We fit out greenhouses for salad growers and adapt each harvester to the grower's beds, so settings must change with hand tools and spare parts must be easy to buy or make one at a time. The next grower cuts baby leaf by hand, which is slow and bruises the crop. He needs a walk-behind electric harvester that cuts one bed per pass and puts clean leaves into his crates. One person runs it, on damp soil, at 5 to 40 °C, with daily washing. It must stop by itself when its front meets a person or post.

| Need | Target or limit |
|---|---|
| Cut width | 1,200 mm |
| Cut height, bed level with lanes | 15 to 70 mm, steps of 15 mm or less |
| Beds | 1,250 mm wide, 0 to 35 mm above wheel lanes |
| Wheel lanes | 250 mm wide, centres 1,525 mm apart |
| Speed | cutting 0.3 m/s, travelling 0.55 m/s |
| Ramps | 1 in 10 |
| Crates | two of 600 x 400 x 240 mm, 30 kg in all |
| Length, width | at most 2,800 and 1,900 mm at any setting |
| Mass without crates | at most 125 kg |
| Electrics | 24 V, 820 W rated motor power, IP54 |
| Cutting time per charge | 1 hour |
| Travel after front contact | at most 150 mm |
| Grip height | about 1,050 mm, 200 mm of adjustment |
| Loads | 300 N down on the middle of the handlebar, 200 N down on the middle of the foremost part, 200 N by hand on any setting control |
| Volume | 25 a year |
| Works cost | at most €6,500 |

# The design

**1. What the bed and the limits ask**

Loaded, I reckon with 144 kg: 111 kg of machine, 30 kg of crop and 3 kg of crates. Soft soil at a rolling coefficient of 0.15 needs 144 x 9.81 x 0.15 = 212 N. A 1 in 10 ramp on firm floor, at 0.05, needs the same. With the crates empty, the centre of mass estimated 260 mm ahead of the wheels, and 200 N on the front, the front support carries about 420 N a side at a 70 mm cut, and 470 N at the lowest, where the conveyor stands 100 mm further forward. I allow 480 N.

**2. Two blades that move against each other**

One blade moving over a fixed comb needs the full tooth pitch as its stroke. I let both move, 18 mm each and opposed. Together they travel 36 mm over a 35 mm pitch, so every gap closes. At 1,000 rpm a blade of about 0.7 kg needs 0.7 x 0.009 x 104.7² = 69 N, and the two forces oppose each other. A single blade would shake the machine with twice that. At 0.3 m/s the machine advances 9 mm per stroke, well within the 24 mm teeth.

A 350 W motor drives the crank through 20:60 gears. Its 1.1 N m gives 1.1 x 3 / 0.018 = 183 N per blade at mid stroke. The blades are 2 mm hardened 420 stainless on ten guide bushes. The motor stands upright on its gearbox, over the left lane. Lying outward, its 198 mm would take the width from 1,697 to 1,895 mm, with no room for a cable.

**3. A steep belt to the crates**

The belt starts 58 mm behind the tooth tips, round a 38 mm nose roller, and climbs at 31 degrees. At 20 degrees the same rise needs about 750 mm more length, and the machine would reach 3,280 mm. It runs at 23 m/min, 0.38 m/s, so leaves don't pile up at cutting speed.

The 80 mm drive roller has rubber lagging. Its 9 N m gives 225 N of belt pull. At 500 N of tension across the roller and a friction of 0.5, the belt grips to about 330 N. The lagging is 2 mm larger across in the middle, so the belt tracks.

**4. Height by sliding, not tilting**

Tilting the machine about its wheels would turn the blades by about 4 degrees over a 70 mm range. Instead the whole conveyor slides up two inclined rails and the blades stay level. A pin a side picks one of eight holes, for cuts of 10 to 80 mm in 10 mm steps.

About 42 kg slides, and pulls down the slope with 42 x 9.81 x sin 31° = 212 N. A 200 N gas spring bears nearly all of it. Four acetal shoes carry; two guides 764 mm apart on the right rail steer, so a push on the right-hand handle can't rack the slide.

A ground roller between two hand levers carries the front. The levers lift it by up to 39 mm for raised beds. The cut above the bed then falls by the bed's height, so the operator picks a higher hole.

**5. Wheels driven from above**

A gearmotor on a through axle would hang 115 mm above the lanes, only 35 mm over the stubble of an 80 mm cut. Driven directly, it would also give only 25 / 0.205 = 122 N. I put it on a jackshaft 171 mm higher, with an 11:33 chain down each leg. That gives 25 x 3 / 0.205 = 366 N before chain losses, at 0.64 m/s. A spring brake is to hold it on ramps: that takes 144 x 9.81 x 0.1 x 0.205 / 3 = 9.7 N m at the jackshaft, which the order must name.

There is no differential. A pulled pin frees the left wheel for turning, which is cheaper and lighter, but means a stop at the row's end.

**6. A frame light enough**

Chassis, levers and ground roller come to about 15 kg in aluminium. The same sections in steel would weigh about 43 kg and break the mass limit. Rails, lower tubes and cross tubes are 30 x 30 x 2 mm 6061, with sleeves for the M8 and M10 bolts that cross them.

The handlebar is 25.4 x 3 mm tube. At its lowest setting each leg takes 150 N on a 930 mm arm at the end of its solid core: 139,500 / 1,061 = 131 MPa, against 240.

**7. Stopping at the front**

A hinged bar reaches ahead of the blades. Within 8 degrees a cam throws a toggle switch off. The bar then gives about 130 mm more, against an estimated 115 mm to stop. The toggle can be reset only after the bar has fallen back, and only the start button restarts the drives.

The bar's tube spans 1,357 mm, while the wheels and, on the left, the gearbox stand up to 203 mm further out. Two 14 mm wings, welded under the tube, reach the full 1,697 mm. The switch sits on the left, so a push at the right tip must first twist the tube: an estimated 2 N m turns it by 2,000 x 1,338 / (26,000 x 6,360) = 0.016, about 1 degree. That tip trips the switch after about 32 mm and then gives about 125 mm more.

**8. Power, cables and cost**

Two 12 V 33 Ah batteries hold 792 Wh. The motors are rated 350, 350 and 120 W. Boxes are IP65, with glands facing down, except the hold-to-run lever's, which faces rearward. Cables hang in loops where the conveyor slides and run under the left fence's flange.

The cost aim rules out moulds and dies. A die for the gearbox housing, at perhaps €15,000 over two years, adds €300 a machine, so I mill it. Gearmotors, flange bearings, chains, wheels and enclosures are stock items.

**Making**
- Frame, bed tubes and drive roller: sawn tube and bar, drilled in jigs, TIG welded.
- Side plates, fences, guards and mounts: laser-cut, mostly folded. This asks for constant thickness and open bends.
- Axles, hubs and roller ends: turned. The jackshaft is sawn from ground bar and keyed.
- Gearbox housing and cover, shoes and guides: milled.
- Blades: laser-cut, hardened, ground. Gears: hobbed and case-hardened.

**Assembly and service**
1. Weld the chassis and put the shoes on its rails; bolt on the legs and crate holder.
2. Fit gearmotor, jackshaft, axle cartridges, chains, guards and wheels.
3. Fit levers, ground roller, scraper, batteries and gas spring.
4. Build the conveyor on the bench. The belt goes on from the right, before that side plate.
5. Build the cutter upside down and bolt it to the conveyor.
6. Lower the conveyor onto its rails; add shoe bolts, stops and pins.
7. Add bar, handlebar, boxes and cables.

Jack screws tension the wheel chains from inboard, with the wheels on.

**Check against the brief**
- Cut width: met, 1,200 mm. Cut height: met, 10 to 80 mm in 10 mm steps.
- Beds and lanes: met, 39 mm of roller lift and a 1,524 mm track.
- Speeds: 0.64 m/s travelling is met by calculation; clean cutting at 0.3 m/s is to be tested, as is whether the leaves reach the crates clean and unbruised.
- Ramps: 212 N needed, 366 N rated; grip and the brake's hold to be tested.
- Crates and 30 kg: both crates fit; the holder is to be load-tested.
- Length: met without the low bar, 2,537 mm at the lowest cut and lowest handlebar; to be checked with it. Width: met, 1,697 mm.
- Mass: about 111 kg by estimate, under the limit but over my own aim of 98 kg; to be weighed.
- 24 V and 820 W: met. IP54: to be tested. Daily washing and 5 to 40 °C: not shown; the motors are listed without protection class or temperature range, so the order must name both.
- One hour per charge: to be tested. At full rated power the batteries last less than that: drained in an hour, lead-acid gives about 60 % of its 33 Ah, so 20 A, and cutter and conveyor alone are rated at 18 + 7 = 25 A. If the draw measured in a crop averages over 20 A, larger batteries and a larger tray must go in, within the mass limit.
- Stop within 150 mm: about 30 mm to the trip and 115 mm to stop, and 32 + 115 = 147 mm at the right wing's tip; to be tested across the full 1,697 mm. Missed for a foot or other low obstacle, which passes under the bar: that needs the low bar named below.
- Grip height: met, 933, 1,063 and 1,182 mm.
- Handlebar load: met, 131 MPa.
- Front load: to be tested. The bar's middle sees up to 200 x 1,338 / 4 = 67 N m, 200 MPa against 240; where the right wing's weld begins, 100 x 254 mm = 25 N m gives 76 MPa against 115. Each peg that stops the bar pushes about 100 x 288 / 60 = 480 N into a 3 mm mount. The low bar will be foremost and must bear the 200 N too. Up to 270 mm ahead of the bar, with 635 mm from roller to wheels, that adds 200 x 270 / 635 / 2 = 43 N a side to the front support: 513 N, over the 480 N I allow, so levers and lower tubes are to be worked out again.
- Load on the setting controls: to be tested. With the roller raised, the lower tube reaches about 105 MPa at the lever's pivot, against 115 beside a weld, before the low bar's load is added.
- Settings with hand tools: met, by pins, bolts and screws. Spares: met, bought or made singly.
- Volume: met, no piece needs its own mould or die. Works cost: not costed; stock drives and processes without moulds serve it, but parts and hours must be priced against the €6,500 before release.

Trade-offs I accept, unless a change is named:
- Without a hold-to-run lever, forward travel and blades would stay on when the operator lets go. The one under the handlebar, near its left end, opens the stop circuit on release, so each halt needs the start button again.
- One switch alone senses the front bar, and low obstacles pass under the bar to the cutter and wheels. A second hinged bar must sense just above the leaves, across the full 1,697 mm and far enough ahead that the blades stop before they reach a foot; its reach is to be worked out, within the 263 mm of length left. Each bar needs two switches in series, one a side; how the right side's cable crosses to the control box is to be worked out, since the ties on the rear cross tube are full.
- After stopping against a post, the machine is pulled back by hand with the gearmotor's clutch out.
- At the 10 mm cut the gearbox's sole is 2 mm above the lane, so it is shaped as a skid.

To the buyer: the model that follows still lacks the low bar and the extra switches. Like the handlebar's lever and the wings, they keep people from the blades or wheels, so no machine is released until all four are in and tested.

design.py (build123d, millimetres) builds the pieces and their assembly, and ends with product, the parts list, where each made piece names the folder of its shop programs. Its other words: bodies: what moves as one, the first standing still; joins: how the copies of a body hold; joints: a tree, each at 0 in the pose drawn; stops: copies that meet at the end of a range; loops: pins that close a linkage; couples: gears, screws, belts and cables; followers: pushed along until they touch; rolls: how it runs on the floor; cables: drawn only; order: each copy with the way it comes from, and how far; show: about six seconds of the product at work; along: threaded on before the wire is fixed; pushed: stays until it is moved on; carries: the load of its use; yearly: how many are made in a year; spec: the ratings, loads, sizes and flows of such a product; drives: what moves each axis; tools: tool points with their payload. Part 1 of 6:

FILE: design.py
"""Walk-behind 24 V baby leaf harvester with a 1200 mm reciprocating cutter.

x runs across the bed (+x is the operator's left), y rearward, z up. On the conveyor, s runs up the belt and n stands square to it.
"""
import math

from build123d import *


def sin(angle):
    return math.sin(math.radians(angle))


def cos(angle):
    return math.cos(math.radians(angle))


def tan(angle):
    return math.tan(math.radians(angle))


def polar(radius, angle, centre=(0, 0)):
    return centre[0] + radius * cos(angle), centre[1] + radius * sin(angle)


def on_slope(s, n):
    """(y, z) of a place on the conveyor."""
    return polar(n, SLOPE + 90, polar(s, SLOPE, NOSE))


def in_slope(y, z):
    """(s, n) on the conveyor of a place (y, z)."""
    return polar(z - NOSE[1], 90 - SLOPE, polar(y - NOSE[0], -SLOPE))


# ---------------------------------------------------------------- standard sizes
PITCH = {3: 0.5, 4: 0.7, 5: 0.8, 6: 1.0, 8: 1.25, 10: 1.5, 16: 1.5}  # M16 is the fine thread of the plungers
CLEAR = {3: 3.4, 4: 4.5, 5: 5.5, 6: 6.6, 8: 9, 10: 11}
BEARINGS = {6001: (12, 28, 8, 17.1), 6003: (17, 35, 10, 22.8), 6005: (25, 47, 12, 32)}  # bore, outside, width, inner ring
KEYS = {10: (3, 3, 1.8, 1.4), 12: (4, 4, 2.5, 1.8), 20: (6, 6, 3.5, 2.8), 25: (8, 7, 4, 3.3)}  # DIN 6885 by shaft: width, height, depth in shaft, in hub
KEY_L = 18
UNIT_BOLTS, UNIT_EAR_R, UNIT_FOOT, UNIT_SCREW_Z, UNIT_RING_D = 90, 11.5, 11, 29.5, 30  # UCFL204 flange unit
CHAIN_06B = (9.525, 6.35, 5.72, 8.2, 5.3)  # ISO 606: pitch, roller, inner width, plate height, tooth width
CHAIN_08B = (12.7, 8.51, 7.75, 11.8, 7.2)
PLAY = 0.03  # off a shaft that slips into its hub
SEAT_FIT, JOURNAL_FIT = 0.02, 0.01  # ball bearings: N7 seats, k6 journals
STUB_FIT = -0.01  # g6: a roller's inner rings stand still, and slip on; these bearings have C3 clearance
LEAD_IN = 0.5
SLEEVES = {6: (10, 10.2), 8: (12, 12.2), 10: (16, 16.25)}  # crush sleeves by bolt: outside, hole in the tube
VENT_D = 4  # in welded hollows
THREAD_DEPTH = {"axle": 16, "lug": 16, "post": 13, "handle": 15, "crank": 11, "cover": 13, "retainer": 10, "backbone": 17, "stay": 15}

# ---------------------------------------------------------------- conveyor
SLOPE = 31
NOSE = (20, 92)
BELT_W, BELT_T = 1200, 1.3
NOSE_D, NOSE_WALL, NOSE_HALF = 38, 3, 595  # bows 1.2 mm under the 500 N that the belt needs to grip
NOSE_FLANGE, NOSE_WASHER_T = (34, 4), 3  # they clamp the side plate between them, and spread that pull
CAP_RIM, CAP_GRIP = 2, 16  # rollers' end caps
NOSE_HEAD, NOSE_CAP_BORE, NOSE_RELIEF = 16, 14, 3  # the bearing sits in the cap's head, 8 mm clear of what the tube squeezes
NOSE_END = NOSE_HALF + NOSE_HEAD
DRIVE_D, DRIVE_S = 80, 1350
DRIVE_N = (NOSE_D - DRIVE_D) / 2
DRIVE = on_slope(DRIVE_S, DRIVE_N)
DRIVE_TUBE_D, DRIVE_WALL, DRIVE_HALF, LAGGING_HALF = 76, 2, 601, 598
CROWN, CROWN_HALF = 2, 300  # the lagging is this much larger across in the middle: more than the nose bows, so that the belt tracks
PLUG_RIM, PLUG_DISC, PLUG_HUB_D, PLUG_L, PLUG_PIN_D, PLUG_PIN_AT = 3, 10, 36, 38, 6, 12
SHAFT_D = 20
STUB_FROM = DRIVE_HALF + PLUG_RIM - PLUG_L
SHORT_STUB_TO = 658
SIDE_X, SIDE_T, SIDE_R = 617, 2, 2
SIDE_OUT = SIDE_X + SIDE_T
FENCE_T, FENCE_TOP, FENCE_FOOT, FLANGE_X = 1.2, 195, 20, 645
FENCE_X = SIDE_X - FENCE_T
SIDE_TOP, SIDE_BOTTOM = FENCE_TOP - FENCE_T, -72
SIDE_FRONT, SIDE_REAR = -25, 1425
SIDE_CHIN = (-42, 125)
BOTTOM_FLANGE = (313, 1200)
FENCE_SCREWS = [(s, 45) for s in (400, 800, 1200)]
FENCE_SLOT, FENCE_SLOT_SIZE = (75, 136), (34, 12)
TIES, TIE_N = range(340, 1100, 180), 175
BED_TUBE, BED_WALL, BED_END, BED_TUBES = 25, 2, 16, range(120, 1200, 350)
STRIP_W, STRIP_T, STRIP_FROM, STRIP_TO, STRIPS = 25, 8, 45, 1295, (-300, 0, 300)
EDGE_W, EDGE_FROM, EDGE_TO = 50, 22, 1310  # the edge strips close the gap between belt and fences
EDGE_X = SIDE_X - 0.5 - EDGE_W / 2
STRIP_LINES = (-EDGE_X, *STRIPS, EDGE_X)
BED_N = NOSE_D / 2 - STRIP_T - BED_TUBE / 2
STRIP_SCREWS, STRIP_GROWTH = (BED_TUBES[0], BED_TUBES[-1]), 6  # the upper screw lets the strip grow or shrink with 30 K
TENSIONER_T, TENSIONER_R, TENSIONER_FRONT, TENSIONER_HALF, TAKE_UP = 5, 7, -74, 40, 10
TIE_TUBE_AT, TIE_EAR = (-40, -75), 18  # from the drive roller
TIE_HOLE = (DRIVE_S + TIE_TUBE_AT[0], DRIVE_N + TIE_TUBE_AT[1])
TENSIONER_OUT = SIDE_OUT + TENSIONER_T
NUT_PLATE_T = 10
LUG_S, LUG_W, LUG_H, LUG_L, LUG_SCREWS, TENSION_X = 1225, 25, 20, 60, 38, 635
HANDLE_AT, HANDLE_SPAN, HANDLE_D, HANDLE_REACH, HANDLE_R = (142, -182), 100, 12, 46, 24  # from the drive roller, behind box and leg at every height

# conveyor drive, 06B chain 17:17
CONVEYOR_TEETH, CONVEYOR_LINKS, CONVEYOR_CHAIN_X, CONVEYOR_HUB = 17, 58, 690, (38, 25)
CONVEYOR_CENTRES = (CONVEYOR_LINKS - CONVEYOR_TEETH) / 2 * CHAIN_06B[0]
CONVEYOR_OUT = (DRIVE[0] + CONVEYOR_CENTRES, DRIVE[1])
LONG_STUB_TO = 694
MOUNT_X, MOUNT_REAR, MOUNT_HALF, MOUNT_FLANGE, MOUNT_PCD, CHAIN_TAKE_UP = 736, 221, 52, 104, 75, 4
MOUNT_RIB = 20
WORM_OFFSET, CONVEYOR_MOTOR_D, CONVEYOR_MOTOR_X = 40, 105, MOUNT_X + 40
GUARD_T, GUARD_R, GUARD_BACK_T, GUARD_BACK_R = 1.2, 1.5, 3, 3
GUARD_X, GUARD_BACK_X, GUARD_HALF, GUARD_DEPTH, GUARD_POSTS, POST_D = 702, 658, 38, 40.5, (88, 116), 12
GUARD_REAR = CONVEYOR_CENTRES + 34
GUARD_ROOF, GUARD_LIP, GUARD_GAP = 50, 18, 1

# ---------------------------------------------------------------- height slide
CUT_HEIGHT, CUT_RANGE, CUT_STEP = 70, (10, 80), 10
SLIDE_STEPS = [(h - CUT_HEIGHT) / sin(SLOPE) for h in range(CUT_RANGE[0], CUT_RANGE[1] + 1, CUT_STEP)]
SLIDE_OVERRUN = 3  # past each end hole, so that the pins go in at every height
SLIDE_ENDS = (SLIDE_STEPS[0] - SLIDE_OVERRUN, SLIDE_STEPS[-1] + SLIDE_OVERRUN)
TUBE, TUBE_WALL = 30, 2
RAIL_X, RAIL_FROM, RAIL_TO = 610, 185, 1145
SHOE_L, SHOE_LIP, SHOE_PLAY, SHOE_X, SHOE_BOLT_X, SHOE_BOLTS = 60, 6, 0.4, (600, 644), 634, 38
SHOE_SETTING = 3  # slots that set the shoes to the welded rails
SHOE_FLOAT = 2  # the shoes only carry; two guides far apart on the handle's side steer, so that the slide can't rack
SHOE_H = TUBE + SHOE_PLAY + 2 * SHOE_LIP
RAIL_N = SIDE_BOTTOM - SHOE_LIP - TUBE / 2
CROSS_N, FRONT_CROSS_S, REAR_CROSS_S = RAIL_N - TUBE, 470, 1050
FRONT_SHOE_S, REAR_SHOE_S = 390, 860  # the front shoe stays 12 mm off the cross tube and its weld
RAIL_GUIDE_L, RAIL_GUIDE_H, RAIL_GUIDE_WEB, RAIL_GUIDE_X, RAIL_GUIDE_BOLTS = 44, 22, 5, (587, SHOE_X[1]), 24
RAIL_GUIDES = (FRONT_SHOE_S - (SHOE_L + RAIL_GUIDE_L) / 2 - 2, 1100)
STOP_HEAD_D = 10  # the rear shoe stops on the round heads of two M6 cap screws, whose holes are drilled in one jig with the pin's
SLIDE_STOPS = [REAR_SHOE_S + end + way * (SHOE_L + STOP_HEAD_D) / 2 for way, end in zip((-1, 1), SLIDE_ENDS)]
PIN_D, PIN_HOLE, PIN_GRIP = 8, 8.3, 55
# A 200 N gas spring, in line with the conveyor's centre of mass, bears nearly all of the 210 N with which its 42 kg pull down the rails
SPRING_OPEN, SPRING_STROKE, SPRING_D, SPRING_ROD_D, SPRING_EYE, SPRING_NECK = 445, 180, 18, 8, (16, 10), 20
SPRING_L, SPRING_LUG_L, SPRING_EAR_R = 405, 22, 12
SPRING_HEAD = (TIE_HOLE[0] - BED_TUBE / 2 - SPRING_LUG_L, RAIL_N)
SPRING_FOOT = (SPRING_HEAD[0] - SPRING_L, RAIL_N)

# ---------------------------------------------------------------- chassis and traction
PIVOT, LOWER_SLOPE, LOWER_FROM, LOWER_TO = (208, 127), 20, -70, 740
FRAME_X = 650
FRAME_OUT = FRAME_X + TUBE
AXLE = (985, 205)
LEG_W, LEG_FROM, LEG_TO, LEG_BOLT_Z = 80, 160, 965, 470
PLATE_T = 4
LEG_PLATE_T = 6  # carries the steering and the wheel's load into the cross tube's weld
PLATE_X = FRAME_X - LEG_PLATE_T
JACK_Z, JACK_HALF, JACK_HOLE = 376, 697, 46
# Chain take-up, for 2 % of wear, is all done from inboard with the wheels on: slacken the bearings' and the gearmotor's bolts,
# lift each bearing in its slots by its jack screw, and tighten the gearmotor last
JACK_TAKE_UP, JACK_SCREW_X, JACK_SCREW_L = 7, PLATE_X - 6, 50
JACK_LUG, JACK_LUG_Z, JACK_LUG_BOLTS = (16, 25, 76), 297, 54
JACK, JACK_SLOTS = (AXLE[0], JACK_Z), (AXLE[0], JACK_Z + JACK_TAKE_UP / 2)
SMALL_TEETH, WHEEL_TEETH, DROP_LINKS = 11, 33, 50  # 08B chain
SPROCKET_X, SMALL_HUB, WHEEL_HUB = 689, (33, 25), (46, 26)
JACK_KEY_X, TRACTION_KEY_X, TRACTION_KEY_L = 683, 298, 50
LEG_GUARD_X, LEG_GUARD_T, LEG_GUARD_SCREWS, SPACER_D, SPACER_WALL = 704, 1.5, [(AXLE[0] + d, JACK_LUG_Z) for d in (-13, 13)], 10, 2
LEG_GUARD_WIDE, LEG_GUARD_NARROW, LEG_GUARD_LOW, LEG_GUARD_HIP, LEG_GUARD_HIGH = 82, 38, -78, 30, 238  # from the axle
LEG_BACK_OUT, SKIRT_GAP, OIL_HOLE = FRAME_OUT + GUARD_T, 0.3, 8
AXLE_D, COLLAR_D, AXLE_FROM, AXLE_TO = 25, 31, 639.9, 806.3
AXLE_KEYS, AXLE_KEY_L = (702, 791), (22, 28)
HOUSING_D, HOUSING_FLANGE_D, HOUSING_FLANGE_T, HOUSING_L, HOUSING_PCD = 56, 88, 10, 44, 74
HOUSING_X = FRAME_X - HOUSING_FLANGE_T
WASHER_T = 3
WHEEL_X, TYRE_R, TYRE_W, RIM_R, RIM_T, LUGS = 762, 205, 100, 101.5, 3, 14  # 4.00-8 tyre on a 2.50-8 rim
BUSH_D, BUSH_L, BUSH_FLANGE_D, BUSH_FLANGE_T = 28, 20, 35, 1.5
HUB_FROM, HUB_TO, HUB_D, HUB_FLANGE_D, HUB_FLANGE_T = 716.7, 774.3, 44, 133, 10
HUB_PILOT_D, HUB_PCD = 85, 115  # 4 x 115 trailer rim
DRIVER_X, DRIVER_D, DRIVER_T, DRIVER_HUB_D, DRIVER_L, DRIVER_SCREW_Z = 776, 84, 10, 37, 30, 20  # the rim passes over it
DOG_R, DOG_HOLE, DOG_HOLES = 30, 8.3, 6
PLUNGER_D, PLUNGER_THREAD, PLUNGER_PIN, PLUNGER_STROKE = 16, 10, 8, 8  # index plunger M16 x 1.5
SPINE_X, SPINE_FLOOR, TRACTION_PCD = 215, 180, 85
GROMMETS, GROMMET_D, GROMMET_BORE, LOOM_TIE_X = [(y, 475) for y in (955, 985, 1015)], 20, 15, 480
TRAY_Y, TRAY_Z, TRAY_W, TRAY_T, TRAY_LIP = 722, 190, 136, 2, 35
BATTERY, BATTERY_X, TERMINAL = (195, 130, 165), 103, (72, 42, 6)  # size U1; terminals' x, y and height
BATTERY_TOP = TRAY_Z + TRAY_T + BATTERY[2]
CLAMP = (25, 6, 360)
SMALL_TUBE = 25
BIN_Z, BIN_FROM, BIN_TO, BIN_BOLTS, BIN_ANGLE, BIN_WALL, BIN_HALF = 315, 1030, 1480, (1050, 1120), 30, 3, 640
CRATE, CRATE_TAPER, CRATE_Y = (598, 398, 240), 14, 1275  # Euro 600 x 400
BIN_TOP, BIN_REACH = BIN_Z + SMALL_TUBE / 2, CRATE[1] / 2 - CRATE_TAPER + BIN_WALL + 2
SLAT_W, SLATS = 25, (150, 450)  # two under each crate, for nesting crates with a narrow foot

# ---------------------------------------------------------------- height levers and ground roller
LEVER_X, LEVER_T, LEVER_W, LEVER_ANGLE, LEVER_L, LEVER_KNEE, LEVER_SPLAY, LEVER_R = 686, 10, 30, 71, 644, 215, 5, 45
ARM_W, GRIP_L = 48, 135
INDEX_R, INDEX_STEP, LEVER_SWING, LEVER_STOP_R, INDEX_BOLT_AT = 155, 5, 15, 105, -45
PIVOT_D, PIVOT_FLANGE_D, PIVOT_BORE = 16, 26, 10.5
GROUND_D, GROUND_WALL, GROUND_HALF = 100, 2, 672
GROUND = (350, GROUND_D / 2)
SCRAPER_Y, SCRAPER_Z, SCRAPER_W, SCRAPER_T, SCRAPER_BOLTS = 414, 70, 32, 1.2, (86, 102)

# ---------------------------------------------------------------- cutter
BLADE_T, BLADE_GAP, BLADE_Y, BLADE_W, BLADE_ENDS = 2, 0.07, -22, 24, (-630, 703)  # the guide screws set three such gaps, a fifth of a turn in all
TOOTH_PITCH, TOOTH_L, TOOTH_TIP, TOOTH_FLANK, GULLET_R, KNIFE_ANGLE = 35, 24, 7, 20, 7.5, 42
THROW, ROD_L, ROD_T, BIG_END_T, BIG_END_D, TAIL_W = 9, 70, 3, 5, 52, 24
GUIDES, GUIDE_SLOT = [*range(-560, 561, 140), 683], 9.2
GUIDE_OVERRUN = 3  # at each end of the blades' slots: room for the rods' slant and for a blade's growth in hardening
GUIDE_FLANGE, GUIDE_SLEEVE, GUIDE_BORE, GUIDE_SEAT = (22, 2), (8.9, 8), 6.2, (9, 5)
LOWER_BLADE_Z, UPPER_BLADE_Z = CUT_HEIGHT - BLADE_T, CUT_HEIGHT + BLADE_GAP
BACKBONE_Y, BACKBONE_W, BACKBONE_H, BACKBONE_TO = -20, 30, 15, 755
BACKBONE_Z = UPPER_BLADE_Z + BLADE_T + BLADE_GAP
BACKBONE_TOP = BACKBONE_Z + BACKBONE_H
BRACKET, BRACKET_WALL, BRACKET_SCREWS, BRACKET_BOLTS = 50, 5, (641, 659), (107, 127)
BACKBONE_SCREWS = (727, 745)
CASE_X, CASE_Y, CASE_R, CASE_NOSE_R, CASE_TOP, CASE_EDGE_R, COVER_EDGE_R = (716, 882), (-135, 31), 25, 40, 118, 10, 2
# The gearbox is its own skid: where it meets the soil, a ramp under its nose lifts it onto the cover's flat sole, which bears 210 N at most, 9 kPa
SKID_Y, SKID_ANGLE, COVER_FRONT, CHAMBER_FRONT = -113, 30, -120, -111
CASE_WALL, CASE_ROOF, CASE_Z, GASKET_T, COVER_T, COVER_POCKET = 5, 112, 67.5, 0.5, 5, 2.8
GASKET_SQUEEZED, FELT_SQUEEZE = 0.4, 0.4
COVER_Z = CASE_Z - GASKET_SQUEEZED - COVER_T
CASE_SCREWS = [(729, -103), (785, -108), (869, -103), (874, -25), (869, 18), (799, 23), (729, 18), (726, -45)]
CUTTER_MOTOR, CUTTER_MOTOR_D, CUTTER_MOTOR_H = (800, -30), 110, 198
MOTOR_SPIGOT_D, MOTOR_PCD, MOTOR_SHAFT_D = 40, 56, 10
CRANK, CRANK_D, CRANK_COLLAR_D, CRANK_BOSS_D, RETAINER_PCD, RETAINER_T = (830, -70), 12, 16, 54, 42, 1.5
MESH_LINE = math.degrees(math.atan2(CUTTER_MOTOR[1] - CRANK[1], CUTTER_MOTOR[0] - CRANK[0]))
MODULE, PINION_TEETH, GEAR_TEETH, BACKLASH = 1.25, 20, 60, 0.1
GEAR_W, GEAR_BOSS, PINION_W, PINION_HUB, PINION_Z = 10, (60, 1), 11.5, (21, 11), 78
ECCENTRIC_Z, ECCENTRIC_D, ECCENTRIC_W, ECCENTRIC_WEB_D, ECCENTRIC_WEB = 64.6, 40, BIG_END_T + 0.2, 62, 2.5
GEAR_Z = ECCENTRIC_Z + 2 * ECCENTRIC_W + ECCENTRIC_WEB
CRANK_RECESS, CRANK_WASHER_T = (16, 4.2), 1.2
CRANK_FOOT, CRANK_BEARING_Z, CRANK_KEY_Z = ECCENTRIC_Z + CRANK_RECESS[1] + 0.2, 93, 78.7
BLADE_PIN_D, BLADE_PIN_SHANK, BLADE_PIN_L, BLADE_PIN_SINK = 12, 8, 3.3, 10.2
BLADE_PIN_X = CRANK[0] - math.sqrt(ROD_L ** 2 - THROW ** 2)
KEEPER_Z = UPPER_BLADE_Z + BLADE_T + BLADE_PIN_L + 0.3  # a low roof keeps the upper pin and rod in, as the cover does the lower ones
WIPER_X, WIPER = 723, (5, 32, 10)
LOWER_WIPER_Z = COVER_Z + COVER_T - COVER_POCKET
NIPPLE = (755, -92)
STAY_T, STAY_Y, STAY_W, STAY_TO, STAY_SCREWS, STAY_BOLTS = 3, 12, 30, 751, (730, 743), (136, 154)

# ---------------------------------------------------------------- safety bar and handlebar
BAR_D, BAR_WALL, BAR_X, BAR_R, BAR_ARM, BAR_TAIL, BAR_ANGLE, BAR_SWING = 19, 1.5, 669, 80, 347, 66, 146, 35
BAR_PIVOT = (95, 175)
WING_D, WING_L, WING_TIPS = 14, 400, (882, 814.6)  # out to the gearbox on the left and the wheel on the right
BAR_FRONT = polar(BAR_ARM, BAR_ANGLE, on_slope(*BAR_PIVOT))
WING_AT = polar((BAR_D + WING_D) / 2, BAR_ANGLE + 90, BAR_FRONT)  # square to the bar's plane, so that the wings clear its bends
BAR_MOUNT_T, BAR_MOUNT_X, BAR_MOUNT_S, BAR_MOUNT_FOOT, BAR_MOUNT_BOLTS, BAR_MOUNT_BOLT_X = 3, 650, (45, 175), 78, (65, 155), 632
BOSS_D, BOSS_L, PEG_D, PEG_L, PEG_R = 20, 6, 14, 22, 60
# A cam on the left tail throws the toggle off within 8 degrees, and its land keeps it off to the end of the swing: the toggle can be reset
# only once the bar has fallen back. After the trip the bar gives 130 mm more, and the machine stops in 115
SWITCH_R, SWITCH_LEAD, SWITCH_LEVER = 80, 8.5, 27
CAM_T, CAM_FOOT_R, CAM_LAND_R, CAM_RAMP, CAM_OVERRUN, CAM_HUB_R, CAM_HOLE = 3, 71, 82, 10, 6, 13, 14.3
TAIL_ANGLE = BAR_ANGLE - SLOPE - 180
PEGS = [polar((BAR_D + PEG_D) / 2, a + turn, polar(PEG_R, a, BAR_PIVOT)) for a, turn in ((TAIL_ANGLE, 90), (TAIL_ANGLE - BAR_SWING, -90))]
SWITCH_ANGLE = TAIL_ANGLE - SWITCH_LEAD
BAR_SWITCH = polar(SWITCH_R, SWITCH_ANGLE, BAR_PIVOT)
TOGGLE_LEAN, TOGGLE_PIVOT, TOGGLE_LEVER, TOGGLE_FLAT = 13, 7, 17, 5.2
HANDLEBAR_D, HANDLEBAR_WALL, HANDLEBAR_R, HANDLEBAR_PLATE_T = 25.4, 3, 100, 8
CORE_D, CORE_L = 19, 185
HANDLEBAR_X = FRAME_OUT + HANDLEBAR_PLATE_T + HANDLEBAR_D / 2
HANDLEBAR_START, HANDLEBAR_RUNS, HANDLEBAR_SLOPES, HANDLEBAR_BOLTS = (1020, 523), (494, 712), (13, 37), (30, 160)
HANDLEBAR_KNEE = polar(HANDLEBAR_RUNS[0], HANDLEBAR_SLOPES[0], HANDLEBAR_START)
HANDLEBAR_TOP = polar(HANDLEBAR_RUNS[1], HANDLEBAR_SLOPES[1], HANDLEBAR_KNEE)
HANDLEBAR_HOLES = [polar(d, HANDLEBAR_SLOPES[0], HANDLEBAR_START) for d in HANDLEBAR_BOLTS]

# ---------------------------------------------------------------- electrics
BOX, BOX_CENTRE, BOX_BASE, BOX_WALL, BOX_R = (300, 220, 100), (1090, 886), 62, 3, 18
SEAL_D, SEAL_T, SEAL_SQUEEZED = 16, 1.5, 1.2  # the lids' gaskets, and rubber washers on the boxes' bolts
BOX_X = FRAME_OUT + SMALL_TUBE + SEAL_SQUEEZED
BOX_ARM, BOX_ARM_Z, BOX_STUB, BOX_STUB_Z = (925, 1235), 945, (945, 1075), 815
BOX_BOLTS = [(1105, BOX_ARM_Z), (1200, BOX_ARM_Z), (1055, BOX_STUB_Z)]
LID_SCREWS, LID_POST_D, LID_NOTCHES, LID_NOTCH = (272, 192), 22, (294, 202), 8
GLAND_X = 750
GLANDS = {1: {"bar": (984, 16), "cutter": (1016, 20), "conveyor": (1048, 16), "pod": (1078, 16), "supply": (1140, 20), "traction": (1176, 20)},
          -1: {"supply": (1014, 20), "plus": (1046, 16), "minus": (1074, 16)}}  # by side: y and thread
SUPPLY_D, TRACTION_D, CUTTER_D, LIGHT_D, CORE_6_D = 13, 12, 11, 9, 5.5  # sheathed cables, and a single core of 6 mm2
MASTER_SWITCH, CHARGE_SOCKET_Y, CHARGE_FUSE_Y = (742, 1150), 1130, 1180
BREAKER_X, BREAKER_Z, BREAKER_BODY, BREAKER_TABS = 757, {"Cutter breaker": 820, "Conveyor breaker": 856}, (29, 14, 30), (18, 10)  # in the control box's rear wall
MASTER_BODY, MASTER_SCREWS = (44, 76, 70), [(0, -28), (0, 28)]
PANEL, PANEL_T = (250, 176), 2
BOARD, BOARD_R, BOARD_T, BOARD_AT, BOARD_HOLES, STANDOFF_L = (130, 90), 3, 1.6, (-57, 40), (120, 80), 10
SOCKETS = {"J1": (48, 19), "J3": (-20, -33), "J4": (8, -33), "J5": (38, -33), "J6": (-46, -33), "J7": (52, -8)}  # on the board
STANDOFF_D, STUD_D = 4.2, 4  # self-clinching
CONTROLLER, CONTROLLER_AT, CONTROLLER_STUDS = (72, 100, 38), (66, 18), 116
CONTROLLER_POLES = {"plus": (-24, -38), "minus": (-6, -38)}
SWITCHGEAR = {  # on the gear panel: place, body, terminals
    "Main contactor": ((4, -48), (44, 46, 36), {"in": (0, -11), "out": (0, 11), "coil": (-14, 0)}),
    "Cutter relay": ((-72, -62), (34, 32, 34), {"common": (0, -9), "make": (0, 9), "break": (-10, 0), "coil": (10, 0)}),
    "Brake resistor": ((-113, -48), (16, 50, 16), {"in": (0, 18), "out": (0, -18)}),
    "Minus post": ((58, -70), (22, 20, 32), {"stud": (0, 0)}),
}
POLE_D, POLE_H, FOOT_T, FOOT_W, FOOT_REACH = 6, 12, 3, 14, 7
POD, POD_AT, POD_LID, POD_WALL, POD_R = (120, 80, 65), (717, 1870, 975), 20, 2.5, 6
POD_LID_SCREWS, POD_SCREWS, POD_GLAND, POD_BRACKET_T = (106, 66), [(-42, 0), (-20, 0)], (28, 0), 3
POD_STOP, POD_KNOB, POD_TOGGLES, POD_LAMP = (30, 0), (-8, -12), [(-38, -14), (-38, 14)], (12, -26)
POD_START, POD_REVERSE = (-8, 18), (14, 27)
WRAP_FROM, WRAP_TO = 280, 410  # along the handlebar's upper run
POD_BOLTS = (440, 490)  # along the handlebar's upper run
RUN_X, RUN_BODY, RUN_LEVER, RUN_SCREWS = 570, (40, 24, 30), (140, 16, 5), (-12, 12)  # hold-to-run lever under the handlebar
RUN_GLAND = (-36, POD[1] / 2, 19)  # in the pod's rear wall
POD_HOLES = [polar(d, HANDLEBAR_SLOPES[1], HANDLEBAR_KNEE) for d in POD_BOLTS]

# ---------------------------------------------------------------- features that several pieces share
UP = (Align.CENTER, Align.CENTER, Align.MIN)
DOWN = (Align.CENTER, Align.CENTER, Align.MAX)
CUT = Mode.SUBTRACT
ALONG_X, ALONG_Y = (0, 90, 0), (90, 0, 0)


def facing(origin, z_dir, x_dir):
    return Location(Plane(origin=origin, x_dir=x_dir, z_dir=z_dir))


def less(point, origin):
    return point[0] - origin[0], point[1] - origin[1]


def ring(diameter, count, start=0, centre=(0, 0)):
    return [polar(diameter / 2, start + 360 * k / count, centre) for k in range(count)]


def corners(size, centre=(0, 0)):
    return [(centre[0] + i * size[0] / 2, centre[1] + j * size[1] / 2) for i in (-1, 1) for j in (-1, 1)]


def outline(points, radius=0):
    """A flat outline with all its corners rounded."""
    with BuildSketch() as sketch:
        with BuildLine():
            Polyline(*points, close=True)
        make_face()
        if radius:
            fillet(sketch.vertices(), radius)
    return sketch.sketch


def holes(points, diameter):
    """Round holes in the sketch at hand."""
    with Locations(*points):
        Circle(diameter / 2, mode=CUT)


def slots(points, travel, width, angle=0):
    with Locations(*points):
        SlotCenterToCenter(travel, width, rotation=angle, mode=CUT)


def cross_holes(places, diameter, along=ALONG_X, length=200):
    with Locations(*places):
        Cylinder(diameter / 2, length, rotation=along, mode=CUT)


def sleeve_holes(places, size, way):
    """Bolt holes across a tube; the wall toward way (1 or -1 along X) is opened for a crush sleeve."""
    cross_holes(places, CLEAR[size])
    cross_holes([(way * TUBE / 2, y, z) for _, y, z in places], SLEEVES[size][1], length=TUBE)


def tapped(places, size, depth):
    """Blind threads down the -z of each place, drilled three pitches deeper."""
    with Locations(*places):
        Cylinder(size / 2, depth, align=DOWN, mode=CUT)
        Cylinder((size - PITCH[size]) / 2, depth + 3 * PITCH[size], align=DOWN, mode=CUT)


def revolved(points, mode=Mode.ADD):
    """Revolves (radius, z) points about Z."""
    with BuildSketch(Plane.XZ) as section:
        with BuildLine():
            Polyline(*points, close=True)
        make_face()
    revolve(section.sketch, Axis.Z, mode=mode)


def stepped(steps, start=0, lead=LEAD_IN):
    """A round body from (diameter, length) steps up Z, each outside corner chamfered."""
    points, z = [(0, start)], start
    for k, (d, length) in enumerate(steps):
        before, after = steps[k - 1][0] if k else 0, steps[k + 1][0] if k + 1 < len(steps) else 0
        points += [(d / 2 - lead, z), (d / 2, z + lead)] if d - before > 2 * lead else [(d / 2, z)]
        z += length
        points += [(d / 2, z - lead), (d / 2 - lead, z)] if d - after > 2 * lead else [(d / 2, z)]
    revolved([*points, (0, z)])


def bored(steps, lead=LEAD_IN):
    """A through bore from (diameter, length) steps up Z, both mouths chamfered."""
    points, z = [], 0
    for d, length in steps:
        points += [(d / 2, z), (d / 2, z := z + length)]
    first, last = points[0][0], points[-1][0]
    revolved([(0, 0), (first + lead, 0), (first, lead), *points[1:-1], (last, z - lead), (last + lead, z), (0, z)], CUT)


def hub_keyway(shaft):
    width, _, _, depth = KEYS[shaft]
    Box(shaft / 2 + depth, width, 300, align=(Align.MIN, Align.CENTER, Align.CENTER), mode=CUT)


def shaft_keyway(shaft, z, length=KEY_L):
    width, _, depth, _ = KEYS[shaft]
    with BuildSketch(Plane.YZ.offset(shaft / 2 - depth)) as slot:
        with Locations((0, z)):
            SlotOverall(length, width, rotation=90)
    extrude(slot.sketch, amount=depth + 1, mode=CUT)


def box_tube(width, height, wall, length):
    with BuildSketch() as section:
        Rectangle(width, height)
        Rectangle(width - 2 * wall, height - 2 * wall, mode=CUT)
    extrude(section.sketch, amount=length)


def round_tube(diameter, bore, length):
    Cylinder(diameter / 2, length, align=UP)
    Cylinder(bore / 2, length, align=UP, mode=CUT)


def angle_bar(leg, wall, length):
    extrude(outline([(0, 0), (leg, 0), (leg, wall), (wall, wall), (wall, leg), (0, leg)]), amount=length, dir=(0, 0, 1))


def fold(start, end, thickness, radius, *legs):
    """Folds the edge start-end of a flat on XY, whose metal lies to the left. Each leg is (angle, straight length); a positive angle folds up."""
    edge = Vector(end) - Vector(start)
    way = edge.normalized()
    with BuildSketch(Plane(origin=Vector(end), x_dir=(way.Y, -way.X, 0), z_dir=-way)) as section:
        with BuildLine():
            tips = []
            for skin in (-thickness / 2, thickness / 2):
                at, heading, middle = (0, thickness / 2), 0, radius + thickness / 2
                for angle, length in legs:
                    turn = math.copysign(1, angle)
                    centre = polar(middle, heading + 90 * turn, at)
                    arc = [polar(middle - turn * skin, heading - 90 * turn + angle * k / 2, centre) for k in range(3)]
                    heading += angle
                    at = polar(length, heading, polar(middle, heading - 90 * turn, centre))
                    ThreePointArc(*arc)
                    Line(arc[2], polar(skin, heading + 90, at))
                tips.append(polar(skin, heading + 90, at))
            Line((0, 0), (0, thickness))
            Line(*tips)
        make_face()
    extrude(section.sketch, amount=edge.length, dir=-way)


def bent_tube(points, radius, diameter, wall=0):
    """Tube or rod swept through corner points, with one bend radius."""
    with BuildLine() as path:
        FilletPolyline(*points, radius=radius)
    with BuildSketch(Plane(origin=points[0], z_dir=Vector(points[1]) - Vector(points[0]))) as section:
        Circle(diameter / 2)
        if wall:
            Circle(diameter / 2 - wall, mode=CUT)
    sweep(section.sketch, Wire(path.edges()))


def gear_teeth(teeth):
    """A spur gear's outline, 20 degree involute, with a tooth on +X."""
    pitch, tip, root = MODULE * teeth / 2, MODULE * (teeth / 2 + 1), MODULE * (teeth / 2 - 1.25)
    base = pitch * cos(20)
    low = max(base, root + 0.3 * MODULE)
    involute = lambda r: math.degrees(math.sqrt(r * r - base * base) / base - math.acos(base / r))
    half = lambda r: 90 / teeth - math.degrees(BACKLASH / 2 / pitch) + involute(pitch) - involute(r)
    radii = [low + (tip - low) * k / 4 for k in range(5)]
    foot = half(low) + math.degrees(0.22 * MODULE / root)
    with BuildSketch() as sketch:
        with BuildLine():
            for a in (360 * k / teeth for k in range(teeth)):
                for way in (-1, 1):
                    Spline(*[polar(r, a + way * half(r)) for r in radii])
                    Line(polar(low, a + way * half(low)), polar(root, a + way * foot))
                ThreePointArc(*[polar(tip, a + way * half(tip)) for way in (-1, 0, 1)])
                ThreePointArc(polar(root, a + foot), polar(root, a + 180 / teeth), polar(root, a + 360 / teeth - foot))
        make_face()
    return sketch.sketch


def other_hand(piece):
    with BuildPart() as part:
        add(piece)
        mirror(about=Plane.XY, mode=Mode.REPLACE)
    return part.part


# ================================================================ chassis
def make_lower_tube():
    with BuildPart() as part:
        box_tube(TUBE, TUBE, TUBE_WALL, LOWER_TO - LOWER_FROM)
        sleeve_holes([(0, 0, -LOWER_FROM)], 10, 1)
        sleeve_holes([(0, 0, INDEX_BOLT_AT - LOWER_FROM)], 8, 1)
    return part.part


def make_slide_rail():
    with BuildPart() as part:
        box_tube(TUBE, TUBE, TUBE_WALL, RAIL_TO - RAIL_FROM)
        cross_holes([(0, 0, REAR_SHOE_S + step - RAIL_FROM) for step in SLIDE_STEPS], PIN_HOLE)
        cross_holes([(0, 0, s - RAIL_FROM) for s in SLIDE_STOPS], CLEAR[6])
    return part.part


def make_front_cross_tube():
    with BuildPart() as part:
        box_tube(TUBE, TUBE, TUBE_WALL, 2 * FRAME_X)
        cross_holes([(0, 0, FRAME_X)], VENT_D, ALONG_Y)
    return part.part


def make_rear_cross_tube():
    with BuildPart() as part:
        box_tube(TUBE, TUBE, TUBE_WALL, 2 * PLATE_X)
        cross_holes([(0, 0, PLATE_X)], VENT_D, ALONG_Y)
    return part.part


JACK_BOLTS, JACK_BOLT_SLOTS = ring(UNIT_BOLTS, 2, -90, JACK), ring(UNIT_BOLTS, 2, -90, JACK_SLOTS)
UPPER_LEG_BOLT, LOWER_LEG_BOLTS = (AXLE[0], LEG_BOLT_Z), ring(JACK_LUG_BOLTS, 2, 0, (AXLE[0], JACK_LUG_Z))


def make_leg_plate():
    """Joins lower tube and rear cross tube; the leg, its bearing and the bin arm bolt to it. The rear rail guide passes over its sloping top."""
    with BuildPart() as part:
        with BuildSketch():
            add(outline([(840, 325), (945, 285), (1140, 285), (1140, 340), (1030, 440), (1030, 560), (995, 560), (935, 525), (840, 385)], 12))
            holes([JACK_SLOTS], JACK_HOLE)
            slots(JACK_BOLT_SLOTS, JACK_TAKE_UP, CLEAR[10], 90)
            holes([UPPER_LEG_BOLT, *LOWER_LEG_BOLTS, *[(y, BIN_Z) for y in BIN_BOLTS]], CLEAR[8])
            holes(LEG_GUARD_SCREWS, CLEAR[5])
        extrude(amount=LEG_PLATE_T)
    return part.part


def make_spine_plate():  # carries the battery tray, the traction gearmotor and the foot of the gas spring
    top = CROSS_N + TUBE / 2
    ear = [on_slope(SPRING_FOOT[0] + s, n) for s, n in ((26, top), (8, RAIL_N + SPRING_EAR_R), (-8, RAIL_N + SPRING_EAR_R), (-26, top))]
    with BuildPart() as part:
        with BuildSketch():
            add(outline([on_slope(FRONT_CROSS_S - TUBE, top), on_slope(FRONT_CROSS_S - TUBE, top - 42), (505, SPINE_FLOOR), (830, SPINE_FLOOR),
                         (1040, 320), (1040, 500), on_slope(REAR_CROSS_S + TUBE, top), *ear], 6))
            add(outline([(565, 245), (815, 245), (920, 315), (920, 460)], 12), mode=CUT)
            with Locations(*[on_slope(s, top) for s in (FRONT_CROSS_S, REAR_CROSS_S)]):
                Rectangle(TUBE + 0.4, 2 * TUBE, rotation=SLOPE, mode=CUT)
            holes([JACK_SLOTS], JACK_HOLE)
            slots(ring(TRACTION_PCD, 4, 45, JACK_SLOTS), JACK_TAKE_UP, CLEAR[8], 90)
            holes([on_slope(*SPRING_FOOT)], CLEAR[8])
            holes(GROMMETS, GROMMET_D)
        extrude(amount=PLATE_T)
    return part.part


def make_battery_tray():
    x, y = SPINE_X, TRAY_W / 2 - TRAY_T
    with BuildPart() as part:
        with BuildSketch():
            Rectangle(2 * x, 2 * y)
            holes([(0, 0)], CLEAR[6])
            holes([(-BATTERY_X, 0), (BATTERY_X, 0)], 70)  # drains
        extrude(amount=TRAY_T)
        for way in (1, -1):
            fold((way * x, way * y), (-way * x, way * y), TRAY_T, TRAY_T, (90, TRAY_LIP - 2 * TRAY_T))
    return part.part


def make_battery_clamp():
    with BuildPart() as part:
        Box(*CLAMP, align=UP)
        cross_holes([(0, 0, CLAMP[2] / 2)], CLEAR[6], ALONG_Y)
    return part.part


LEG_BORES = [(AXLE, HOUSING_D + 0.2), (JACK_SLOTS, JACK_HOLE)]
LEG_BOLTS = {6: ring(HOUSING_PCD, 4, 45, AXLE), 8: [UPPER_LEG_BOLT, *LOWER_LEG_BOLTS]}


def on_leg(points, x=0):
    return [(x, y - AXLE[0], z - LEG_FROM) for y, z in points]


def leg_slots():
    """In the inner wall, for the bolts of the jackshaft's bearing; their nut plate lies inside the leg."""
    return [Plane.YZ.offset(-TUBE / 2) * Pos(y, z) * SlotCenterToCenter(JACK_TAKE_UP, CLEAR[10], rotation=90) for _, y, z in on_leg(JACK_BOLT_SLOTS)]


def make_leg():
    take_up = leg_slots()
    with BuildPart() as part:
        box_tube(TUBE, LEG_W, TUBE_WALL, LEG_TO - LEG_FROM)
        for point, diameter in LEG_BORES:
            cross_holes(on_leg([point]), diameter)
        for size, points in LEG_BOLTS.items():
            sleeve_holes(on_leg(points), size, -1)
        for slot in take_up:
            extrude(slot, amount=TUBE_WALL, mode=CUT)
        cross_holes(on_leg(LEG_GUARD_SCREWS), CLEAR[5])
    return part.part


def crush_sleeve(size, tube):
    """Passes one wall of a square tube and bears on the other, so that the bolt can be drawn tight; its weld is dressed flush."""
    with BuildPart() as part:
        round_tube(SLEEVES[size][0], size + 1, tube - TUBE_WALL)
    return part.part


def make_m6_sleeve():
    return crush_sleeve(6, TUBE)


def make_m8_sleeve():
    return crush_sleeve(8, TUBE)


def make_m10_sleeve():
    return crush_sleeve(10, TUBE)


def make_bin_sleeve():
    return crush_sleeve(8, SMALL_TUBE)


def make_handlebar_plate():
    """The handlebar swings about the rear bolt; the front one picks one of three heights."""
    reach = HANDLEBAR_BOLTS[1] - HANDLEBAR_BOLTS[0]
    with BuildPart() as part:
        with BuildSketch():
            add(outline([(965, 490), (1065, 490), (1195, 540), (1195, 580), (965, 585)], 12))
            holes([HANDLEBAR_HOLES[1], *[polar(reach, HANDLEBAR_SLOPES[0] + 180 + tilt, HANDLEBAR_HOLES[1]) for tilt in (-8, 0, 8)]], CLEAR[8])
        extrude(amount=HANDLEBAR_PLATE_T)
    return part.part


def make_box_arm():
    with BuildPart() as part:
        box_tube(SMALL_TUBE, SMALL_TUBE, TUBE_WALL, BOX_ARM[1] - BOX_ARM[0])
        cross_holes([(0, 0, y - BOX_ARM[0]) for y, _ in BOX_BOLTS[:2]], CLEAR[5])
    return part.part


def make_box_stub():
    with BuildPart() as part:
        box_tube(SMALL_TUBE, SMALL_TUBE, TUBE_WALL, BOX_STUB[1] - BOX_STUB[0])
        cross_holes([(0, 0, BOX_BOLTS[2][0] - BOX_STUB[0])], CLEAR[5])
    return part.part


def make_bin_arm():
    with BuildPart() as part:
        box_tube(SMALL_TUBE, SMALL_TUBE, TUBE_WALL, BIN_TO - BIN_FROM)
        sleeve_holes([(0, 0, y - BIN_FROM) for y in BIN_BOLTS], 8, 1)
    return part.part


def make_bin_rail():  # the front one also ties the two leg plates together
    with BuildPart() as part:
        angle_bar(BIN_ANGLE, BIN_WALL, 2 * BIN_HALF)
    return part.part


def make_bin_slat():  # lies flush between the rails' ledges
    with BuildPart() as part:
        Box(SLAT_W, BIN_WALL, 2 * (BIN_REACH - BIN_ANGLE), align=UP)
    return part.part


# ================================================================ traction
JACK_KEYWAYS = [(-JACK_KEY_X, KEY_L), (TRACTION_KEY_X + 30, TRACTION_KEY_L + 60), (JACK_KEY_X, KEY_L)]


def make_jackshaft():
    """The middle keyway is long enough to drop its key in beside the gearbox."""
    with BuildPart() as part:
        Cylinder(SHAFT_D / 2, 2 * JACK_HALF)
        for x, length in JACK_KEYWAYS:
            shaft_keyway(SHAFT_D, x, length)
    return part.part


JACK_LUG_TAPS = [(y - AXLE[0], size) for size, points in ((8, LOWER_LEG_BOLTS), (5, LEG_GUARD_SCREWS)) for y, _ in points]
JACK_LUG_X = PLATE_X - JACK_LUG[0] / 2


def make_jack_lug():  # the nut of the leg's lower bolts and of the guard's screws; its jack screw stands under the bearing's ear
    with BuildPart() as part:
        Box(*JACK_LUG)
        for along, size in JACK_LUG_TAPS:
            cross_holes([(0, 0, along)], size)
        cross_holes([(JACK_SCREW_X - JACK_LUG_X, 0, 0)], 6, ALONG_Y)
    return part.part


def make_axle_housing():  # seats for two 6005 bearings
    _, outside, width, _ = BEARINGS[6005]
    with BuildPart() as part:
        stepped([(HOUSING_FLANGE_D, HOUSING_FLANGE_T), (HOUSING_D, HOUSING_L - HOUSING_FLANGE_T)])
        bored([(outside - SEAT_FIT, width), (outside - 5, HOUSING_L - 2 * width), (outside - SEAT_FIT, width)])
        cross_holes(ring(HOUSING_PCD, 4, 45), 6, (0, 0, 0))
    return part.part


def make_stub_axle():
    collar = HOUSING_X + HOUSING_L
    with BuildPart() as part:
        stepped([(AXLE_D + JOURNAL_FIT, collar - AXLE_FROM), (COLLAR_D, SPROCKET_X - collar), (AXLE_D - PLAY, AXLE_TO - SPROCKET_X)])
        tapped([Rot(180, 0, 0), Pos(0, 0, AXLE_TO - AXLE_FROM)], 8, THREAD_DEPTH["axle"])
        for x, length in zip(AXLE_KEYS, AXLE_KEY_L):
            shaft_keyway(AXLE_D, x - AXLE_FROM, length)
    return part.part


def make_axle_washer():
    with BuildPart() as part:
        round_tube(COLLAR_D, CLEAR[8], WASHER_T)
    return part.part


HUB_SEAT = WHEEL_X - RIM_T / 2 - HUB_FROM
HUB_L = HUB_TO - HUB_FROM


def make_wheel_hub():  # runs on the axle; a pin in one of six holes drives it
    with BuildPart() as part:
        stepped([(HUB_D, HUB_SEAT - HUB_FLANGE_T), (HUB_FLANGE_D, HUB_FLANGE_T), (HUB_PILOT_D - 0.2, HUB_L - HUB_SEAT)])
        bored([(BUSH_D, HUB_L)])
        cross_holes(ring(HUB_PCD, 4, 45), 8, (0, 0, 0))
        cross_holes(ring(2 * DOG_R, DOG_HOLES), DOG_HOLE, (0, 0, 0))
    return part.part


DOGS = [polar(DOG_R, a) for a in (-60, 60)]
DRIVER_TAPS = [((-DOG_R, 0), PLUNGER_D), *[(point, 8) for point in DOGS]]


def make_drive_flange():  # takes the freewheel plunger on the left and two dog screws on the right
    with BuildPart() as part:
        stepped([(DRIVER_D, DRIVER_T), (DRIVER_HUB_D, DRIVER_L - DRIVER_T)])
        bored([(AXLE_D, DRIVER_L)])
        hub_keyway(AXLE_D)
        for point, size in DRIVER_TAPS:
            cross_holes([point], size, (0, 0, 0))
        cross_holes([(0, DRIVER_HUB_D / 2, DRIVER_SCREW_Z)], 5, ALONG_Y, DRIVER_HUB_D)
    return part.part


LEG_GUARD_SIDE = [(LEG_GUARD_WIDE, LEG_GUARD_LOW), (LEG_GUARD_WIDE, LEG_GUARD_HIP), (LEG_GUARD_NARROW, LEG_GUARD_HIGH)]
LEG_GUARD_EDGE = LEG_GUARD_SIDE + [(-x, y) for x, y in reversed(LEG_GUARD_SIDE)]


def make_leg_guard():  # skirts all round; the open corners drain it, and two small holes let oil and a probe reach the chain
    edge = [Vector(p) for p in LEG_GUARD_EDGE]
    skirt = (-90, LEG_GUARD_X - LEG_BACK_OUT - SKIRT_GAP - LEG_GUARD_T)
    with BuildPart() as part:
        with BuildSketch():
            add(outline(LEG_GUARD_EDGE))
            holes([(0, 0)], WHEEL_HUB[0] + 6)
            holes([less(p, AXLE) for p in LEG_GUARD_SCREWS], CLEAR[5])
        extrude(amount=LEG_GUARD_T)
        for start, end in zip(edge, edge[1:] + edge[:1]):
            gap = (end - start).normalized() * 2
            fold(start + gap, end - gap, LEG_GUARD_T, LEG_GUARD_T, skirt)
        for hip, top in ((edge[1], edge[2]), (edge[4], edge[3])):
            chain = hip + (top - hip) / 3 + Vector(0, 0, SPROCKET_X + CHAIN_08B[4] / 2 - LEG_GUARD_X)
            cross_holes([facing(chain, (top - hip).cross(Vector(0, 0, 1)), (0, 0, 1))], OIL_HOLE, (0, 0, 0), 10)
    return part.part

def make_leg_guard_back():  # closes the guard beside the leg; it sits on the axle housing, and the guard's spacers clamp it
    with BuildPart() as part:
        with BuildSketch():
            add(outline(LEG_GUARD_EDGE))
            offset(amount=2 * LEG_GUARD_T)
            holes([(0, 0)], HOUSING_D + 0.5)
            holes([less(JACK_SLOTS, AXLE)], JACK_HOLE)
            holes([less(p, AXLE) for p in LEG_BOLTS[6]], 12)  # these two sizes pass screws' heads
            holes([less(p, AXLE) for p in LOWER_LEG_BOLTS], 15)
            holes([less(p, AXLE) for p in LEG_GUARD_SCREWS], CLEAR[5])
        extrude(amount=GUARD_T)
    return part.part


def make_leg_guard_spacer():
    with BuildPart() as part:
        round_tube(SPACER_D, SPACER_D - 2 * SPACER_WALL, LEG_GUARD_X - LEG_BACK_OUT)
    return part.part


# ================================================================ height levers and ground roller
def make_index_plate():
    """The rear hole is for flat beds; the others lift the roller for raised ones."""
    bolt = polar(INDEX_BOLT_AT, LOWER_SLOPE)
    middle = LEVER_ANGLE + LEVER_SWING / 2
    tips = [polar(INDEX_R, LEVER_ANGLE + a) for a in range(0, LEVER_SWING + 1, INDEX_STEP)]
    with BuildPart() as part:
        with BuildSketch():
            add(outline([polar(22, 235, bolt), (22, -18), *[polar(INDEX_R + 18, middle + a) for a in (-15, 0, 15)], (-18, 30), polar(22, 150, bolt)], 12))
            holes([(0, 0)], CLEAR[10])
            holes([bolt], CLEAR[8])
            holes(tips, DOG_HOLE)
            swing = LEVER_SWING / 2 - math.degrees(0.05 / LEVER_STOP_R)
            SlotArc(Edge.make_three_point_arc(*[polar(LEVER_STOP_R, middle + a) for a in (-swing, 0, swing)]), 8.4, mode=CUT)
        extrude(amount=PLATE_T)
    return part.part


LEVER_TAPS = [(polar(INDEX_R, LEVER_ANGLE), PLUNGER_D), (polar(LEVER_STOP_R, LEVER_ANGLE), 8)]


def make_left_lever():
    """A bell crank: the hand lever above the pivot, the ground roller's arm behind it."""
    roller, scraper = less(GROUND, PIVOT), less((SCRAPER_Y, sum(SCRAPER_BOLTS) / 2), PIVOT)
    knee = [polar(LEVER_W / 2, LEVER_ANGLE + turn, polar(LEVER_KNEE, LEVER_ANGLE)) for turn in (-90, 90)]
    with BuildPart() as part:
        with BuildSketch() as flat:
            with Locations(polar(LEVER_KNEE / 2, LEVER_ANGLE)):
                Rectangle(LEVER_KNEE, LEVER_W, rotation=LEVER_ANGLE)
            for a, b in (((0, 0), LEVER_TAPS[0][0]), ((0, 0), roller), (roller, scraper)):
                SlotCenterPoint(((a[0] + b[0]) / 2, (a[1] + b[1]) / 2), b, ARM_W)
            fillet(flat.vertices().sort_by_distance((ARM_W / 2, ARM_W / 3))[0], 25)
            fillet(flat.vertices().sort_by_distance(polar(INDEX_R + ARM_W / 2, LEVER_ANGLE))[:2], 12)
            holes([(0, 0)], PIVOT_D)
            holes([roller], CLEAR[10])
            slots([less((SCRAPER_Y, z), PIVOT) for z in SCRAPER_BOLTS], 5, 7.2)
            for point, size in LEVER_TAPS:
                holes([point], size)
        extrude(amount=LEVER_T)
        fold(*knee, LEVER_T, LEVER_R, (LEVER_SPLAY, LEVER_L - LEVER_KNEE))
    return part.part


def make_right_lever():
    return other_hand(make_left_lever())


PIVOT_FLANGE = LEVER_X - FRAME_OUT - PLATE_T
PIVOT_L = PIVOT_FLANGE + LEVER_T + 0.3


def make_pivot_bush():
    with BuildPart() as part:
        stepped([(PIVOT_FLANGE_D, PIVOT_FLANGE), (PIVOT_D - 0.08, PIVOT_L - PIVOT_FLANGE)], lead=0.3)
        bored([(PIVOT_BORE, PIVOT_L)], 0.3)
    return part.part


def roller_cap(diameter, wall, head, bores):
    """Knurled, and pressed into a roller's tube up to its head; the bearing's seat opens outward."""
    with BuildPart() as part:
        stepped([(diameter - 2 * wall + 0.08, CAP_GRIP), (diameter, head)])
        bored(bores)
    return part.part


def roller_stub(bearing, shoulder, size, *flange):
    """Carries a roller's bearing; a screw through the frame holds it."""
    bore, _, width, inner = BEARINGS[bearing]
    with BuildPart() as part:
        stepped([(bore + STUB_FIT, width + 1), (math.floor(inner) - 1, shoulder), *flange])
        cross_holes([(0, 0)], size, (0, 0, 0))
    return part.part


def make_ground_roller_tube():
    with BuildPart() as part:
        round_tube(GROUND_D, GROUND_D - 2 * GROUND_WALL, 2 * GROUND_HALF)
    return part.part


def make_ground_roller_cap():
    _, outside, width, _ = BEARINGS[6003]
    return roller_cap(GROUND_D, GROUND_WALL, CAP_RIM, [(outside - 4, CAP_GRIP + CAP_RIM - width), (outside - SEAT_FIT, width)])


def make_ground_roller_stub():
    return roller_stub(6003, LEVER_X - GROUND_HALF - CAP_RIM, 10)


def make_scraper():
    x, y = LEVER_X - SCRAPER_T - GUARD_R, SCRAPER_W / 2
    with BuildPart() as part:
        Box(2 * x, 2 * y, SCRAPER_T, align=UP)
        fold((x - 4, y), (4 - x, y), SCRAPER_T, GUARD_R, (90, 18))
        for way in (1, -1):
            fold((way * x, way * (3 - y)), (way * x, way * (y - 3)), SCRAPER_T, GUARD_R, (90, SCRAPER_BOLTS[1] - SCRAPER_Z + 8))
        cross_holes([(0, 0, z - SCRAPER_Z) for z in SCRAPER_BOLTS], CLEAR[6], length=2 * LEVER_X + 2)
    return part.part


# ================================================================ conveyor
FOLD_N = SIDE_TOP - SIDE_T - SIDE_R
BRACKET_HOLES = [in_slope(BACKBONE_Y, z) for z in BRACKET_BOLTS]
STAY_HOLES = [in_slope(STAY_Y, z) for z in STAY_BOLTS]
SHOE_HOLES = [s + d * SHOE_BOLTS / 2 for s in (FRONT_SHOE_S, REAR_SHOE_S) for d in (-1, 1)]
RAIL_GUIDE_HOLES = [s + d * RAIL_GUIDE_BOLTS / 2 for s in RAIL_GUIDES for d in (-1, 1)]
LUG_HOLES = [(LUG_S, DRIVE_N + d * LUG_SCREWS / 2) for d in (-1, 1)]
LOCK_HOLES = [(DRIVE_S + d * UNIT_BOLTS / 2, DRIVE_N) for d in (-1, 1)]


def fence_holes(left):
    """What passes through both the fence and the side plate."""
    holes(FENCE_SCREWS, CLEAR[5])
    holes(BRACKET_HOLES, CLEAR[6])
    slots([FENCE_SLOT], *FENCE_SLOT_SIZE, 90)
    if left:
        holes(STAY_HOLES, CLEAR[6])
        slots([(s, TIE_N) for s in TIES], 5, 3)
